We make disposable sets for infusion, blood sampling and bench fluidics. We need our own single-use three-way stopcock, so that staff can switch between a line, a syringe and a catheter without disconnecting anything.

1. Two female Luer locks, one for a line and one for a syringe, and one male Luer slip for a catheter or needle hub. ISO 594-1 and 594-2 apply: male tip 3.925 to 3.990 mm, female mouths 4.270 to 4.315 mm, 6% taper over at least 7.5 mm; female hub 6.73 mm at most, lugs 7.73 to 7.83 mm across, two starts, 5 mm lead, right-hand.
2. Any two ports can be joined with the third shut. All three can be shut. All three must never be open together.
3. The user can tell by eye and by touch which port is shut.
4. Holds 3.1 bar with any port shut, also after three years in store.
5. Clear passage of at least 1.5 mm on every route. Air must be visible during priming.
6. Turns with a finger push of 15 N at most, stays where it is set, and survives a 20 N push in any direction. It must not come apart in use.
7. Mating lock collars are up to 11 mm across and cover the last 6 mm of an arm. They must fit at every setting.
8. Fits a tray pocket of 55 x 30 x 25 mm at any setting. At most 3.5 g, because it hangs from a catheter.
9. Used at 5 to 40 °C with water, saline and aqueous drugs, and wiped with ethanol. Sterilised by ethylene oxide or gamma, never steam.
10. 2,000,000 a year, at US$0.10 each or less before sterilising.

We have clean-room moulding, tube extrusion, welding and bonding, printing, automatic assembly and a toolroom. Our suppliers cover springs, rubber seals, and turned, stamped and machined parts.

**Design reasoning**

## What the brief comes down to

The hard part is the shut port. It must seal for years, yet the same seal has to turn under a fingertip. The pressure on it is 3.1 bar (0.31 MPa). The other load case is 20 N on the handle, either turning it against its end stop or bending it.

At ten cents, every extra piece has to earn its place.

## One seal or several

| Option | What it needs | Result |
|---|---|---|
| Plug pressed into a bore | Two pieces and a close fit | Chosen |
| Tapered plug pulled in by a spring | Adds a spring and its retainer | Compensates for creep, but adds two pieces and their assembly |
| Loose plug with rubber rings | Two rings seal to the outside; the shut port needs another | That ring drags over port edges at each turn, and there are three more pieces |

The pressed plug makes the fit do three jobs: sealing the shut port, sealing to the outside and holding the setting.

## Routing three ports

The male slip and one lock lie in line, with the second lock at 90 degrees. An L-shaped passage could never join the two in-line ports, so the plug has a T: a 2.1 mm through hole and a 1.8 mm branch. The branch points away from the lever, so the lever always points at the shut port. Three arrows sunk into the head point along the openings.

Halfway between settings, all ports are shut. On the 7.4 mm bore, the worst port and hole take up 15 and 17 degrees of the 45 between their centres. That leaves 13 degrees, a land of about 0.85 mm. A 6 mm bore would leave under 6 degrees, too little for a setting made by eye.

The fourth position would open everything, so it has to be blocked. A quarter of the barrel's wall carries on 3 mm above the rim as a stop lug. A matching 90 degree block under the head meets it after 90 degrees of turn either way.

## A soft plug in a stiff bore

The body must be clear and stiff, and the plug soft enough to conform to it.

- **Body:** polycarbonate, in a gamma-stable medical grade. Acrylic is also clear, but more easily crazed by ethanol.
- **Plug:** HDPE, without pigment. Acetal is several times stiffer, so the same fit would turn much harder, and gamma degrades it.

The stem is 0.06 mm larger than the bore over a 6 mm band. Treating the stem as a thin ring, with HDPE relaxed to 300 MPa and the 1.0 mm wall behind the shut port, contact pressure is 300 x 0.06/7.4 x 1.0/3.7 = 0.66 MPa. At the least fit, 0.035 mm, it is 0.38 MPa, above 0.31. But HDPE shrinks more than PC, by about 0.00008 per degree. From 20 to 5 °C the fit loses 15 x 0.00008 x 7.4 = 0.009 mm, which leaves 0.28 MPa. So the least fit must rise to 0.04 mm, or the wall behind the port thicken; the model has neither yet. With the plug seated, at least 1.9 mm of band remains above and below the openings.

Above the band the bore opens to 0.04 mm of play. This part steadies the stem against side loads without adding grip.

## The lever under a fingertip

I estimate 350 N between stem and bore a day after assembly. With oiled friction of 0.1, breakaway is 0.1 x 350 x 3.7 = 130 N mm. An 11 mm knob would need 130/5.5 = 24 N at its edge. A lever with its round end centred 14.8 mm out needs 8.8 N, or 8.8 x 0.075/0.06 = 11 N at the tightest fit of 0.075 mm.

The lever ends 17.5 mm from the axis, 1.8 mm short of the side mouth, so it clears a syringe. Its underside is 6.5 mm above the port axes where an 11 mm collar needs 5.5. Further in, it deepens towards the rim. A 20 N push gives 20 x 9 = 180 N mm at the skirt, or about 9 MPa nominal in the channelled section. HDPE yields at about 26.

At the stop, 20 N x 14.8 mm less 45 N mm of friction in an old valve puts 55 N on the lug, 4.6 mm from the axis. Over the 2.2 x 1.5 mm of contact that is 17 MPa. The lug's roots have a 0.8 mm radius, and the block's ends are chamfered to clear them.

## Keeping the plug in

The plug's foot carries a barb 7.35 mm across that passes a 6.7 mm lip, so it catches 0.325 mm a side. A closed ring would have to shrink 0.65/7.35 = 9% to get through. Four slits turn the foot into fingers that bend instead. The stop block lands on the rim and the barb has 0.2 mm of end play, so the fingers add no drag but keep the plug in.

## Two mouldings

At two million a year both pieces are injection moulded.

| Piece | Material | Process | What it asks of the shape |
|---|---|---|---|
| Body | PC | Injection moulding, parted through the three arm axes, a side core in each arm | 0.5 degree draft in the bore. The male cone lies wholly in its slide, so no parting line crosses it. Two axial pins meet at the retaining shoulder, so it is no undercut. Thread lugs end straight along the pull. Gate on the barrel's blank side. |
| Plug | HDPE | Injection moulding, parted under the head, three slides for the T and the barb | The sealing band sits in one unsplit bore. The stem is cored from both ends to walls of 1.2 to 1.3 mm, and a relief pocket thins the shut-off face to 1.0 mm so that it does not sink away from the port. |

The Luer sizes sit near the middle of their limits: tip 3.96 mm, mouths 4.29 mm, lugs 7.78 mm. The male arm also carries a ring, four flutes and a fine ridge.

Nothing is bought except resin and medical silicone oil.

## Assembly in one push

1. Let the mouldings settle, then gauge cones and bore.
2. Set the body in a nest, mouth up, and oil the stem.
3. Hold the plug with its lever over the side port, so the block stands opposite the lug.
4. Press straight in until the fingers snap under the lip.
5. Turn from stop to stop to spread the oil. Check torque, and air-test samples.
6. Set the lever over the side port and bag.

## Check against the brief

1. **Luer ends:** sizes met as drawn. The male cone is 8 mm long, 7.7 mm without the tip's rounding, and the sockets 10 mm deep, including a 0.5 mm lead-in. The hubs are 6.7 mm across. The standards' leakage, separation and stress-cracking tests are still to be done.
2. **Routing:** met. The all-open position is blocked.
3. **Reading:** met, by lever and arrows.
4. **3.1 bar after storage:** missed at 5 °C by estimate, with 0.28 MPa of contact at the least fit against 0.31. The fit or the wall must change before aged valves are tested.
5. **Passage:** met at the settings. It is 1.8 mm when aligned. With the end play taken up, the middle setting still has 1.57 mm with the lever 5 degrees off, and the other two have 1.64 mm against their stops, but only 1.46 mm if the lever is left 5 degrees short. To keep 1.5 mm there, the branch must grow to 1.9 mm. **Visible air:** met in the body, missed inside the plug. White pigment would hide a bubble there, so the plug has none, but HDPE is milky by itself. At each setting one arm of the T is also a dead end, of 7 to 10 mm³. Before release a priming trial must show whether a bubble can be seen through the 0.7 mm web between the head's pocket and the T. If it can't, the buyer must say whether flushing at every setting and watching the clear arms is enough. Until then the model has no proven view into the T.
6. **Turning force:** to be tested, about 11 N at the tightest fit. **Holding a setting:** to be tested; it rests on friction alone. **20 N push:** to be tested. I estimate 54 MPa at the lug's root against a yield of 62, and the edge of the soft block may mark. **Staying together:** to be tested, with an estimated 70 N on the fingers.
7. **Collars:** met, with 1 mm under the lever.
8. **Size:** met at 45.5 x 26.8 x 19 mm against 55 x 30 x 25. **Mass:** met at 2.8 g against 3.5 (1.65 cm³ of PC at 1.20 plus 0.83 cm³ of HDPE at 0.95).
9. **Sterilising and fluids:** to be tested. Long contact with alcohol can craze stressed PC. **5 to 40 °C:** missed at the cold end, as in 4. At 40 °C the tightest fit grows by 20 x 0.00008 x 7.4 = 0.012 mm to 0.087 mm. By the same estimates the lever then needs 13 N, within 15, and the port edges carry 15 MPa, over the 14 that PC bears for good. Hours of use at 40 °C are still to be tested; if valves are also stored that warm, the greatest fit must fall to 0.065 mm.
10. **Price:** not costed. Two mouldings and one press stroke serve it, but resin, moulding and assembly must be priced against US$0.10 before release.

The price of having no separate seal is a fit that must be held between 0.035 and 0.075 mm by tuning each cavity. At 0.085 mm I estimate 15 MPa at the port edges after long storage, slightly over the 14 that PC bears for good. At 0.075 mm it is 15 x 0.075/0.085 = 13 MPa. That is close to 14 for an estimate, so torque is watched in production, and aged valves at this fit must still be checked for cracks at the ports. The toolroom has only 0.04 mm to work in, or 0.035 mm if the least fit is raised for the cold, which trial mouldings must show to be enough. There is no click at the middle or all-shut settings, and the user must hold the body while turning the lever.

design.py (build123d, millimetres) builds the pieces and their assembly, and ends with product, the parts list, where each made piece names the folder of its shop programs. Its other words: bodies: what moves as one, the first standing still; joins: how the copies of a body hold; joints: a tree, each at 0 in the pose drawn; holds_by: the pair that keeps a setting, or hand, or load; stops: copies that meet at the end of a range; order: each copy with the way it comes from, and how far; show: about six seconds of the product at work; stands: false if it is held, hung or bolted down; yearly: how many are made in a year; spec: the ratings, loads, sizes and flows of such a product.

FILE: design.py
"""Three-way Luer stopcock: two female locks, one male slip."""
import math

from build123d import *

# Both pieces: Z is the plug's axis, z = 0 the plane of the ports, +X the male arm, -Y the side arm.

DRAFT = 0.5
SLOPE = math.tan(math.radians(DRAFT))

# Luer faces to ISO 594-1 (cones) and ISO 594-2 (lock), in the middle of their limits
LUER_TAPER = 0.06
TIP_D, CONE_L, TIP_ROUND = 3.96, 8, 0.3
SOCKET_D, SOCKET_L, LEAD_IN_L, LEAD_IN_W = 4.29, 10, 0.5, 0.2
HUB_D, HUB_FACE_D, HUB_CHAMFER = 6.7, 5.8, 30
LUG_D, LUG_ROOT, LUG_FLANK, LUG_LEAD = 7.78, 1.2, 27, 5
LUG_L, LUG_FLATS = 1.9, 7  # each lug is a piece of the two-start thread, this long and wide

# Arms, measured from the plug's axis
INLINE_L, SIDE_L, MALE_L = 20.5, 19.3, 25
MALE_D = 5
THROAT_L, THROAT_D = 3.5, 2.1  # from socket to port
PORT_D = 1.8  # where a passage meets the plug
TIP_BORE_D = 2.2  # leaves the cone a wall that fills
RING_X, RING_W, RING_D, RING_ROUND = 10.4, 1.3, 6.1, 0.25
RIDGE_X, RIDGE_W, RIDGE_D = 13.3, 0.3, 5.3
RAMP_X = 13.8
FLUTE_D, FLUTE_LAND = 4.2, 2.4

# Barrel
BARREL_D, BARREL_L, RIM_Z, ARM_BLEND = 11, 16, 5, 0.4
BORE_D, BAND = 7.4, 3  # sealing band, to either side of the ports
JOURNAL_Z, JOURNAL_PLAY, MOUTH_ROUND = 3.4, 0.04, 0.2  # above the band the bore guides the stem, and does not grip it
LIP_D, RAMP_Z, LIP_Z, SHOULDER_Z, RECESS_D = 6.7, -4.6, -5.8, -6.2, 8  # retaining lip
STOP_ARC, STOP_ROOT = 90, 0.8  # stop lug: the barrel's whole wall, carried on above the rim
SWING = 90  # of the lever to either side

# Plug
HEAD_D, SKIRT_D, EDGE_ROUND, CORNER_ROUND = 11, 11.6, 0.4, 0.3
TOP_Z, STEP_H, LEVER_T, HEAD_DRAFT = 11, 0.9, 4.5, 1
LEVER_L, LEVER_W, PAD_D = 17.5, 4.6, 5.4
LOBE_L, LOBE_D = 7.5, 3.4
ARROW_AT, ARROW_SIDE, ARROW_ROUND = 5.7, 2.4, 0.3
ARROW_DEPTH, ARROW_FLANK = 0.35, 35
SINK_D, POCKET_D, CORE_D = 8, 5.8, 5.2
INTERFERENCE = 0.06  # on the stem's diameter: it seals and holds the setting; the cavities are tuned to 0.035 to 0.075
PLAY = 0.2  # over the stop lug, and across the neck in its lip
GROOVE_D, GROOVE_H = 10, 1.3  # cores the head
HOLE_D, BRANCH_D, WEB_WALL = 2.1, 1.8, 0.7  # T passage and the wall round it
RELIEF_W, RELIEF_T = 1.6, 1  # cores the web behind the shut-off face, opposite the branch
BARB_D, BARB_LAND, END_PLAY, NOSE_D, FOOT_CORE_D = 7.35, 0.3, 0.2, 6.5, 4.9  # barb that snaps under the lip
SLIT_W, SLIT_Z = 1.8, -3.3  # four slits part the foot into spring fingers
LEVER_WALL = 1.6
HAUNCH_L = 13  # the lever deepens toward the rim, and stays clear of a lock collar

FOOT_Z, STOP_Z = -BARREL_L / 2, BARREL_L / 2
HEAD_Z = STOP_Z + PLAY
NOSE_Z = FOOT_Z + PLAY
WEB_Z = HOLE_D / 2 + WEB_WALL
LEVER_Z = TOP_Z - LEVER_T
PAD_AT = LEVER_L - PAD_D / 2
AXIS_HEIGHT = SIDE_L
ON_BASE = (Align.CENTER, Align.CENTER, Align.MIN)
INLINE_ARM = Plane((0, 0, 0), x_dir=(0, 0, 1), z_dir=(-1, 0, 0))
SIDE_ARM = Plane((0, 0, 0), x_dir=(0, 0, 1), z_dir=(0, -1, 0))
MALE_ARM = Plane((0, 0, 0), x_dir=(0, 0, 1), z_dir=(1, 0, 0))
BRANCH = Plane((0, 0, 0), x_dir=(0, 0, 1), z_dir=(0, 1, 0))
FEMALE_ARMS = [(INLINE_ARM, INLINE_L), (SIDE_ARM, SIDE_L)]


def bore_r(z):
    return BORE_D / 2 + SLOPE * z


def stem_r(z):
    return bore_r(z) + INTERFERENCE / 2


def wedge(middle, arc):
    """A sector about Z that reaches past the lever's end."""
    return Polygon((0, 0), *[Vector(2 * LEVER_L, 0).rotate(Axis.Z, middle + way * arc / 2) for way in (-1, 1)], align=None, mode=Mode.PRIVATE)


def edges_at(piece, z):
    return piece.edges().filter_by(Plane.XY).filter_by_position(Axis.Z, z - 0.01, z + 0.01)


def female_hub(length):
    """A female arm along Z with two right-hand thread lugs, centred on X. Their ends run straight to the parting, so that no flank is undercut."""
    root_r, crest_r = HUB_D / 2 - 0.1, LUG_D / 2
    half = lambda r: LUG_ROOT / 2 - (r - HUB_D / 2) * math.tan(math.radians(LUG_FLANK))
    arc = 2 * math.degrees(math.asin(LUG_FLATS / LUG_D))
    rise = LUG_LEAD * arc / 360
    start = length - (LUG_L + rise) / 2
    with BuildPart() as thread:
        with BuildLine() as path:
            Helix(LUG_LEAD, rise, HUB_D / 2, center=(0, 0, start))
        with BuildSketch(Plane.XZ):
            Polygon((root_r, start - half(root_r)), (crest_r, start - half(crest_r)),
                    (crest_r, start + half(crest_r)), (root_r, start + half(root_r)), align=None)
        sweep(path=path.line, is_frenet=True)
    with BuildPart() as lug:
        add(thread.part, rotation=(0, 0, -arc / 2))
        extrude(lug.faces().filter_by(GeomType.PLANE), amount=crest_r, dir=(-1, 0, 0))
        with Locations((0, 0, length - LUG_L / 2)):
            Box(LUG_D, LUG_D, LUG_L, align=(Align.MIN, Align.CENTER, Align.CENTER), mode=Mode.INTERSECT)
    with BuildPart() as hub:
        Cylinder(HUB_D / 2, length, align=ON_BASE)
        with PolarLocations(0, 2):
            add(lug.part)
        with BuildSketch(Plane.XZ):  # lead-in for the mating collar
            Polygon((HUB_FACE_D / 2, length), (HUB_FACE_D / 2 + 2, length - 2 * math.tan(math.radians(HUB_CHAMFER))),
                    (HUB_FACE_D / 2 + 2, length), align=None)
        revolve(axis=Axis.Z, mode=Mode.SUBTRACT)
    return hub.part


def female_socket(length, mouth_d=SOCKET_D):
    """The room in a female arm, along Z: lead-in, 6% socket, rounded throat, port."""
    socket_r = lambda depth: (mouth_d - LUER_TAPER * depth) / 2
    floor = length - SOCKET_L
    throat = floor - THROAT_L
    with BuildPart() as socket:
        with BuildSketch(Plane.XZ):
            with BuildLine():
                cone = Line((socket_r(LEAD_IN_L), length - LEAD_IN_L), (socket_r(SOCKET_L), floor))
                TangentArc(cone @ 1, (THROAT_D / 2, throat), tangent=cone % 1)
                Polyline((THROAT_D / 2, throat), (PORT_D / 2, BORE_D / 2 - 1), (0, BORE_D / 2 - 1), (0, length),
                         (mouth_d / 2 + LEAD_IN_W, length), cone @ 0)
            make_face()
        revolve(axis=Axis.Z)
    return socket.part


def male_arm(tip_d=TIP_D):
    """Along X: shank, ring, fluted neck, ridge, ramp and 6% cone."""
    shank_r, ring_end = MALE_D / 2, RING_X + RING_W
    with BuildPart() as arm:
        with BuildSketch() as profile:
            Polygon((0, 0), (MALE_L, 0), (MALE_L, tip_d / 2), (MALE_L - CONE_L, (tip_d + LUER_TAPER * CONE_L) / 2),
                    (RAMP_X, shank_r), (RIDGE_X + RIDGE_W, shank_r), (RIDGE_X + RIDGE_W / 2, RIDGE_D / 2), (RIDGE_X, shank_r),
                    (ring_end, shank_r), (ring_end, RING_D / 2), (RING_X, RING_D / 2), (RING_X, shank_r), (0, shank_r), align=None)
            fillet(profile.vertices().group_by(Axis.Y)[-1], RING_ROUND)
            fillet(profile.vertices().group_by(Axis.X)[-1].sort_by(Axis.Y)[-1], TIP_ROUND)
        revolve(axis=Axis.X)
        with BuildSketch(Plane.YZ.offset(ring_end)):
            with GridLocations(MALE_D, MALE_D, 2, 2):
                Rectangle(MALE_D - FLUTE_LAND, MALE_D - FLUTE_LAND)
            Circle(FLUTE_D / 2, mode=Mode.SUBTRACT)
        extrude(amount=RIDGE_X - ring_end, mode=Mode.SUBTRACT)
    return arm.part


def plug_seat():
    """The barrel's bore from the retaining shoulder up: lip, ramp, sealing band, journal, and a flare along the stop lug."""
    journal_r = lambda z: stem_r(z) + JOURNAL_PLAY / 2
    with BuildPart() as seat:
        with BuildSketch(Plane.XZ):
            Polygon((0, SHOULDER_Z), (LIP_D / 2, SHOULDER_Z), (LIP_D / 2, LIP_Z), (bore_r(RAMP_Z), RAMP_Z), (bore_r(BAND), BAND),
                    (journal_r(JOURNAL_Z), JOURNAL_Z), (journal_r(RIM_Z), RIM_Z), (stem_r(STOP_Z) + PLAY, STOP_Z), (0, STOP_Z), align=None)
        revolve(axis=Axis.Z)
    return seat.part


def barrel():
    """The barrel, drafted both ways from the parting, with the roots of the three arms blended in and the stop lug on its rim."""
    lean = SLOPE * BARREL_L
    with BuildPart() as blank:
        Cone(BARREL_D / 2 - lean, BARREL_D / 2 + lean, BARREL_L, rotation=(0, 0, 90))
        fillet(blank.edges().group_by(Axis.Z)[0], CORNER_ROUND)
        for arm, d in ((INLINE_ARM, HUB_D), (SIDE_ARM, HUB_D), (MALE_ARM, MALE_D)):
            with Locations(arm):
                Cylinder(d / 2, BARREL_D / 2 + 2 * ARM_BLEND, align=ON_BASE)
        fillet(blank.edges().filter_by(GeomType.BSPLINE), ARM_BLEND)
        split(bisect_by=Plane.XY, keep=Keep.BOTTOM)
        mirror(about=Plane.XY)
        with BuildSketch(Plane.XY.offset(RIM_Z)):
            Circle(BARREL_D / 2 + 1)
            add(wedge(90, STOP_ARC), mode=Mode.SUBTRACT)
        extrude(amount=STOP_Z, taper=-HEAD_DRAFT, mode=Mode.SUBTRACT)
        fillet(edges_at(blank, RIM_Z).filter_by(GeomType.LINE), STOP_ROOT)
    return blank.part


def make_body():
    with BuildPart() as body:
        add(barrel())
        add(male_arm())
        for arm, length in FEMALE_ARMS:
            add(arm * female_hub(length))
        add(plug_seat(), mode=Mode.SUBTRACT)
        fillet(edges_at(body, RIM_Z).filter_by(GeomType.CIRCLE).sort_by(SortBy.RADIUS)[0], MOUTH_ROUND)
        with BuildSketch(Plane.XY.offset(FOOT_Z)):  # room for the barb
            Circle(RECESS_D / 2)
        extrude(amount=SHOULDER_Z - FOOT_Z, taper=2 * DRAFT, mode=Mode.SUBTRACT)
        for arm, length in FEMALE_ARMS:
            add(arm * female_socket(length), mode=Mode.SUBTRACT)
        with BuildSketch():  # passage of the male arm
            Polygon((BORE_D / 2 - 1, 0), (MALE_L, 0), (MALE_L, TIP_BORE_D / 2), (BORE_D / 2 - 1, PORT_D / 2), align=None)
        revolve(axis=Axis.X, mode=Mode.SUBTRACT)
    return body.part


def foot_core():
    """The room in the plug's foot: it runs out between the fingers, and up behind the shut-off face as far as the passage does."""
    with BuildPart() as core:
        with BuildSketch(Plane.XY.offset(NOSE_Z)):
            Circle(FOOT_CORE_D / 2)
        extrude(amount=-WEB_Z - NOSE_Z, taper=DRAFT)
        fillet(core.edges().group_by(Axis.Z)[-1], CORNER_ROUND)
        with BuildSketch(Plane.XY.offset(RAMP_Z)):
            with Locations((0, -WEB_Z - RELIEF_T / 2)):
                RectangleRounded(RELIEF_W, RELIEF_T, EDGE_ROUND)
        extrude(amount=HOLE_D / 2 - RAMP_Z, taper=DRAFT)
        fillet(core.edges().group_by(Axis.Z)[-1], CORNER_ROUND)
        with BuildSketch(Plane.XZ) as slit:
            with Locations((0, NOSE_Z)):
                Trapezoid(SLIT_W, SLIT_Z - NOSE_Z, 90 - 2 * DRAFT, align=(Align.CENTER, Align.MIN))
            fillet(slit.vertices().group_by(Axis.Y)[-1], EDGE_ROUND)
        blade = extrude(amount=BORE_D / 2 + PLAY, both=True, mode=Mode.PRIVATE)
        with PolarLocations(0, 2, angular_range=180):
            add(blade)
    return core.part


def passage(d, start, end):
    """A drafted hole along Z, d across at z = 0."""
    with BuildPart() as hole:
        with Locations((0, 0, start)):
            Cone(d / 2 + SLOPE * start, d / 2 + SLOPE * end, end - start, align=ON_BASE)
    return hole.part


def make_plug():
    neck_r, barb_z = (LIP_D - PLAY) / 2, SHOULDER_Z - END_PLAY
    sink_z = TOP_Z - (SINK_D - POCKET_D) / 2
    lean = math.degrees(math.tan(math.radians(HEAD_DRAFT)) * (HEAD_Z - RIM_Z) / (BARREL_D / 2))
    block = wedge(-90, 360 - 2 * SWING - STOP_ARC + 2 * lean)
    with BuildPart() as plug:
        # Head with its lever and three lobes, stepped out to a skirt
        with BuildSketch(Plane.XY.offset(HEAD_Z)) as plan:
            Circle(HEAD_D / 2)
            with PolarLocations(LOBE_L - LOBE_D / 2, 3, angular_range=180, endpoint=True):
                Circle(LOBE_D / 2)
            Rectangle(LEVER_W, PAD_AT, align=(Align.CENTER, Align.MAX))
            with Locations((0, -PAD_AT)):
                Circle(PAD_D / 2)
            corners = [v for v in plan.vertices() if math.isclose(math.hypot(v.X, v.Y), HEAD_D / 2) or math.isclose(abs(v.X), LEVER_W / 2)]
            fillet(corners, CORNER_ROUND)
        extrude(amount=TOP_Z - HEAD_Z, taper=HEAD_DRAFT)
        fillet(plug.edges().group_by(Axis.Z)[-1], EDGE_ROUND)
        with BuildSketch(Plane.XY.offset(HEAD_Z)):
            Circle(SKIRT_D / 2)
        extrude(amount=TOP_Z - STEP_H - HEAD_Z, taper=HEAD_DRAFT)
        # Under the lever a block stands on the rim, and its two ends meet the stop lug; elsewhere a groove cores the head
        with BuildSketch(Plane.XY.offset(HEAD_Z)):
            Circle(GROOVE_D / 2)
            add(block, mode=Mode.SUBTRACT)
        extrude(amount=GROOVE_H, taper=HEAD_DRAFT, mode=Mode.SUBTRACT)
        with BuildSketch(Plane.XY.offset(HEAD_Z)):
            Circle(SKIRT_D / 2)
            add(plan.sketch_local)
            add(block, mode=Mode.INTERSECT)
        extrude(amount=RIM_Z - HEAD_Z, taper=HEAD_DRAFT)
        with BuildSketch(Plane.YZ):
            Polygon((-SKIRT_D / 2, RIM_Z), (-HAUNCH_L, LEVER_Z), (-LEVER_L, LEVER_Z), (-LEVER_L, RIM_Z), align=None)
        extrude(amount=PAD_D, both=True, mode=Mode.SUBTRACT)
        # Stem, neck and barb
        with BuildSketch(Plane.XZ):
            Polygon((0, NOSE_Z), (NOSE_D / 2, NOSE_Z), (BARB_D / 2, barb_z - BARB_LAND), (BARB_D / 2, barb_z), (neck_r, barb_z),
                    (neck_r, LIP_Z), (stem_r(-BAND), -BAND), (stem_r(sink_z), sink_z), (0, sink_z), align=None)
        revolve(axis=Axis.Z)
        # The groove is rounded, and the block's ends clear the lug's root
        fillet(edges_at(plug, HEAD_Z + GROOVE_H), CORNER_ROUND)
        chamfer([e for e in edges_at(plug, RIM_Z).filter_by(GeomType.LINE) if abs(e.center().X) > LEVER_W / 2], STOP_ROOT)
        # Countersunk pocket above the web, core below it
        with BuildSketch(Plane.XZ) as pocket:
            Polygon((0, WEB_Z), (CORE_D / 2 - SLOPE * (HEAD_Z - WEB_Z), WEB_Z), (CORE_D / 2, HEAD_Z), (POCKET_D / 2, sink_z),
                    (SINK_D / 2, TOP_Z), (0, TOP_Z), align=None)
            fillet(pocket.vertices().group_by(Axis.Y)[0].sort_by(Axis.X)[-1], EDGE_ROUND)
        revolve(axis=Axis.Z, mode=Mode.SUBTRACT)
        add(foot_core(), mode=Mode.SUBTRACT)
        # Channel under the lever
        with BuildSketch(Plane.XY.offset(RIM_Z)):
            with Locations((0, -PAD_AT)):
                Circle(PAD_D / 2 - LEVER_WALL)
                RectangleRounded(LEVER_W - 2 * LEVER_WALL, PAD_AT - stem_r(RIM_Z) - PLAY, 2 * CORNER_ROUND, align=(Align.CENTER, Align.MIN))
        extrude(amount=TOP_Z - LEVER_WALL - RIM_Z, taper=HEAD_DRAFT, mode=Mode.SUBTRACT)
        fillet(plug.edges(Select.LAST).group_by(Axis.Z)[-1], CORNER_ROUND)
        # T passage: a drafted through hole, and a narrower branch away from the lever
        add(MALE_ARM * passage(HOLE_D, -BORE_D, BORE_D), mode=Mode.SUBTRACT)
        add(BRANCH * passage(BRANCH_D, 0, BORE_D), mode=Mode.SUBTRACT)
        # An arrow over each opening
        with BuildSketch(Plane.XY.offset(TOP_Z)) as arrows:
            with PolarLocations(ARROW_AT, 3, angular_range=180, endpoint=True):
                RegularPolygon(ARROW_SIDE / math.sqrt(3), 3)
            fillet(arrows.vertices(), ARROW_ROUND)
        extrude(amount=-ARROW_DEPTH, taper=ARROW_FLANK, mode=Mode.SUBTRACT)
    return plug.part


if __name__ == "__main__":
    upright = Location((0, 0, AXIS_HEIGHT), (90, 0, 0))
    assembly = Compound(children=[
        upright * make_body(),  # Body-1
        upright * make_plug(),  # Plug-1
    ])

CENTRE = [0, 0, AXIS_HEIGHT]
LEVER_ROOT = [0, -(LEVER_Z + LEVER_T / 2), AXIS_HEIGHT - HEAD_D / 2]
BARREL = [0, 0, AXIS_HEIGHT + BARREL_D / 2]
INLINE_PORT, SIDE_PORT, MALE_PORT = [1 - INLINE_L, 0, AXIS_HEIGHT], [0, 0, 1], [MALE_L - 1, 0, AXIS_HEIGHT]
RATED_BAR = 3.1
FINGER = 20  # N, a hard push on the lever's round end
SEAT_FORCE = 350  # N between stem and bore a day after assembly; 530 as pressed, 240 after long storage
BREAKAWAY, RUNNING = [round(friction * SEAT_FORCE * BORE_D / 2) for friction in (0.1, 0.05)]  # N mm, oiled
AT_STOP = 180  # N mm, at which the hand gives up


def flow(inlet, outlet, opened, shut):
    return {"of": "water", "bar": RATED_BAR, "in": inlet, "out": outlet, "open": {"lever": opened}, "shut": {"lever": shut}, "bore": PORT_D}


def lever_act(name, start, end):
    """Finger and thumb turn head and lever against the plug's fit; the torque rises where the block meets the stop lug."""
    way = math.copysign(1, end - start)
    curve = [[start, 0], [start + 2 * way, BREAKAWAY], [start + 6 * way, RUNNING], [end - way, RUNNING], [end, AT_STOP if abs(end) == SWING else RUNNING]]
    return {"act": name, "joint": "lever", "from": start, "to": end, "grip": "Plug-1", "at": LEVER_ROOT, "hold": "Body-1",
            "by": [["Plug-1", "Body-1"], "silicone oil"], "curve": curve, "source": "worked"}


def luer_act(name, mate, curve):
    """The hand holds the barrel; a slip's curve is N over mm, a lock's N mm over degrees."""
    return {"act": name, "mate": mate, "from": curve[0][0], "to": curve[-1][0], "grip": "Body-1", "at": BARREL,
            "by": ["6% cone wedging in its socket"], "curve": curve, "source": "usual hand values for Luer joints"}


product = {
    "name": "Three-way Luer stopcock",
    "yearly": 2000000,
    "pieces": {
        "Body": {"folder": "body", "material": "PC", "finish": "clear #cbbce0 plastic"},
        "Plug": {"folder": "plug", "material": "HDPE", "finish": "clear #f1efe6 plastic"},  # no pigment, which would hide air in the T; HDPE itself is milky
    },
    "bodies": {"body": ["Body-1"], "plug": ["Plug-1"]},
    "joins": [["Plug-1", "Body-1", "snap"]],  # the barb only keeps the plug in, and leaves it free to turn
    "joints": [{"name": "lever", "type": "hinge", "on": "body", "moves": "plug", "at": CENTRE, "axis": [0, -1, 0],
                "range": [-SWING, SWING], "holds_by": ["Plug-1", "Body-1"]}],
    "stops": [{"joint": "lever", "at": end, "between": ["Plug-1", "Body-1"]} for end in (-SWING, SWING)],
    "order": [{"put": ["Body-1"]}, {"put": ["Plug-1"], "from": [0, -1, 0], "travel": TOP_Z - FOOT_Z}],
    "show": [{"move": {"lever": -SWING}, "seconds": 1.5}, {"move": {"lever": SWING}, "seconds": 3}, {"move": {"lever": 0}, "seconds": 1.5}],
    "stands": False,
    "spec": {
        "mates": [["Body-1", "luer male"], ["Body-1", "luer female lock"]],
        "wetted": ["Body-1", "Plug-1"], "range_c": [5, 40], "bar": RATED_BAR,
        "meets": ["water", "ethanol"],  # also saline, aqueous drugs and ethylene oxide or gamma, but no steam; ethanol as a wipe
        "size": [INLINE_L + MALE_L, TOP_Z - FOOT_Z, SIDE_L + LOBE_L], "grams": 2.8,
        "loads": [{"in": "Body-1", "bar": RATED_BAR}, {"joint": "lever", "newtons": FINGER},
                  {"on": "Plug-1", "newtons": FINGER, "way": [0, 1, 0], "at": [0, -TOP_Z, AXIS_HEIGHT - PAD_AT]}],
        "flows": [flow(INLINE_PORT, MALE_PORT, 0, -SWING), flow(SIDE_PORT, MALE_PORT, -SWING, 0), flow(INLINE_PORT, SIDE_PORT, SWING, 0)],
        "acts": [
            luer_act("luer slip", "luer female", [[0, 0], [5, 1], [5.3, 10], [5.5, 25]]),
            luer_act("luer lock", "luer male lock", [[0, 2], [180, 5], [230, 40], [270, 100]]),
            lever_act("shut the in-line port", 0, -SWING),
            lever_act("shut the male port", -SWING, SWING),
            lever_act("shut the side port", SWING, 0),
            lever_act("shut all ports", 0, SWING / 2),
            luer_act("luer lock off", "luer male lock", [[270, 0], [265, 80], [230, 5], [0, 2]]),
            luer_act("luer slip off", "luer female", [[5.5, 0], [5.4, 25], [5, 1], [0, 0]]),
        ],
    },
}
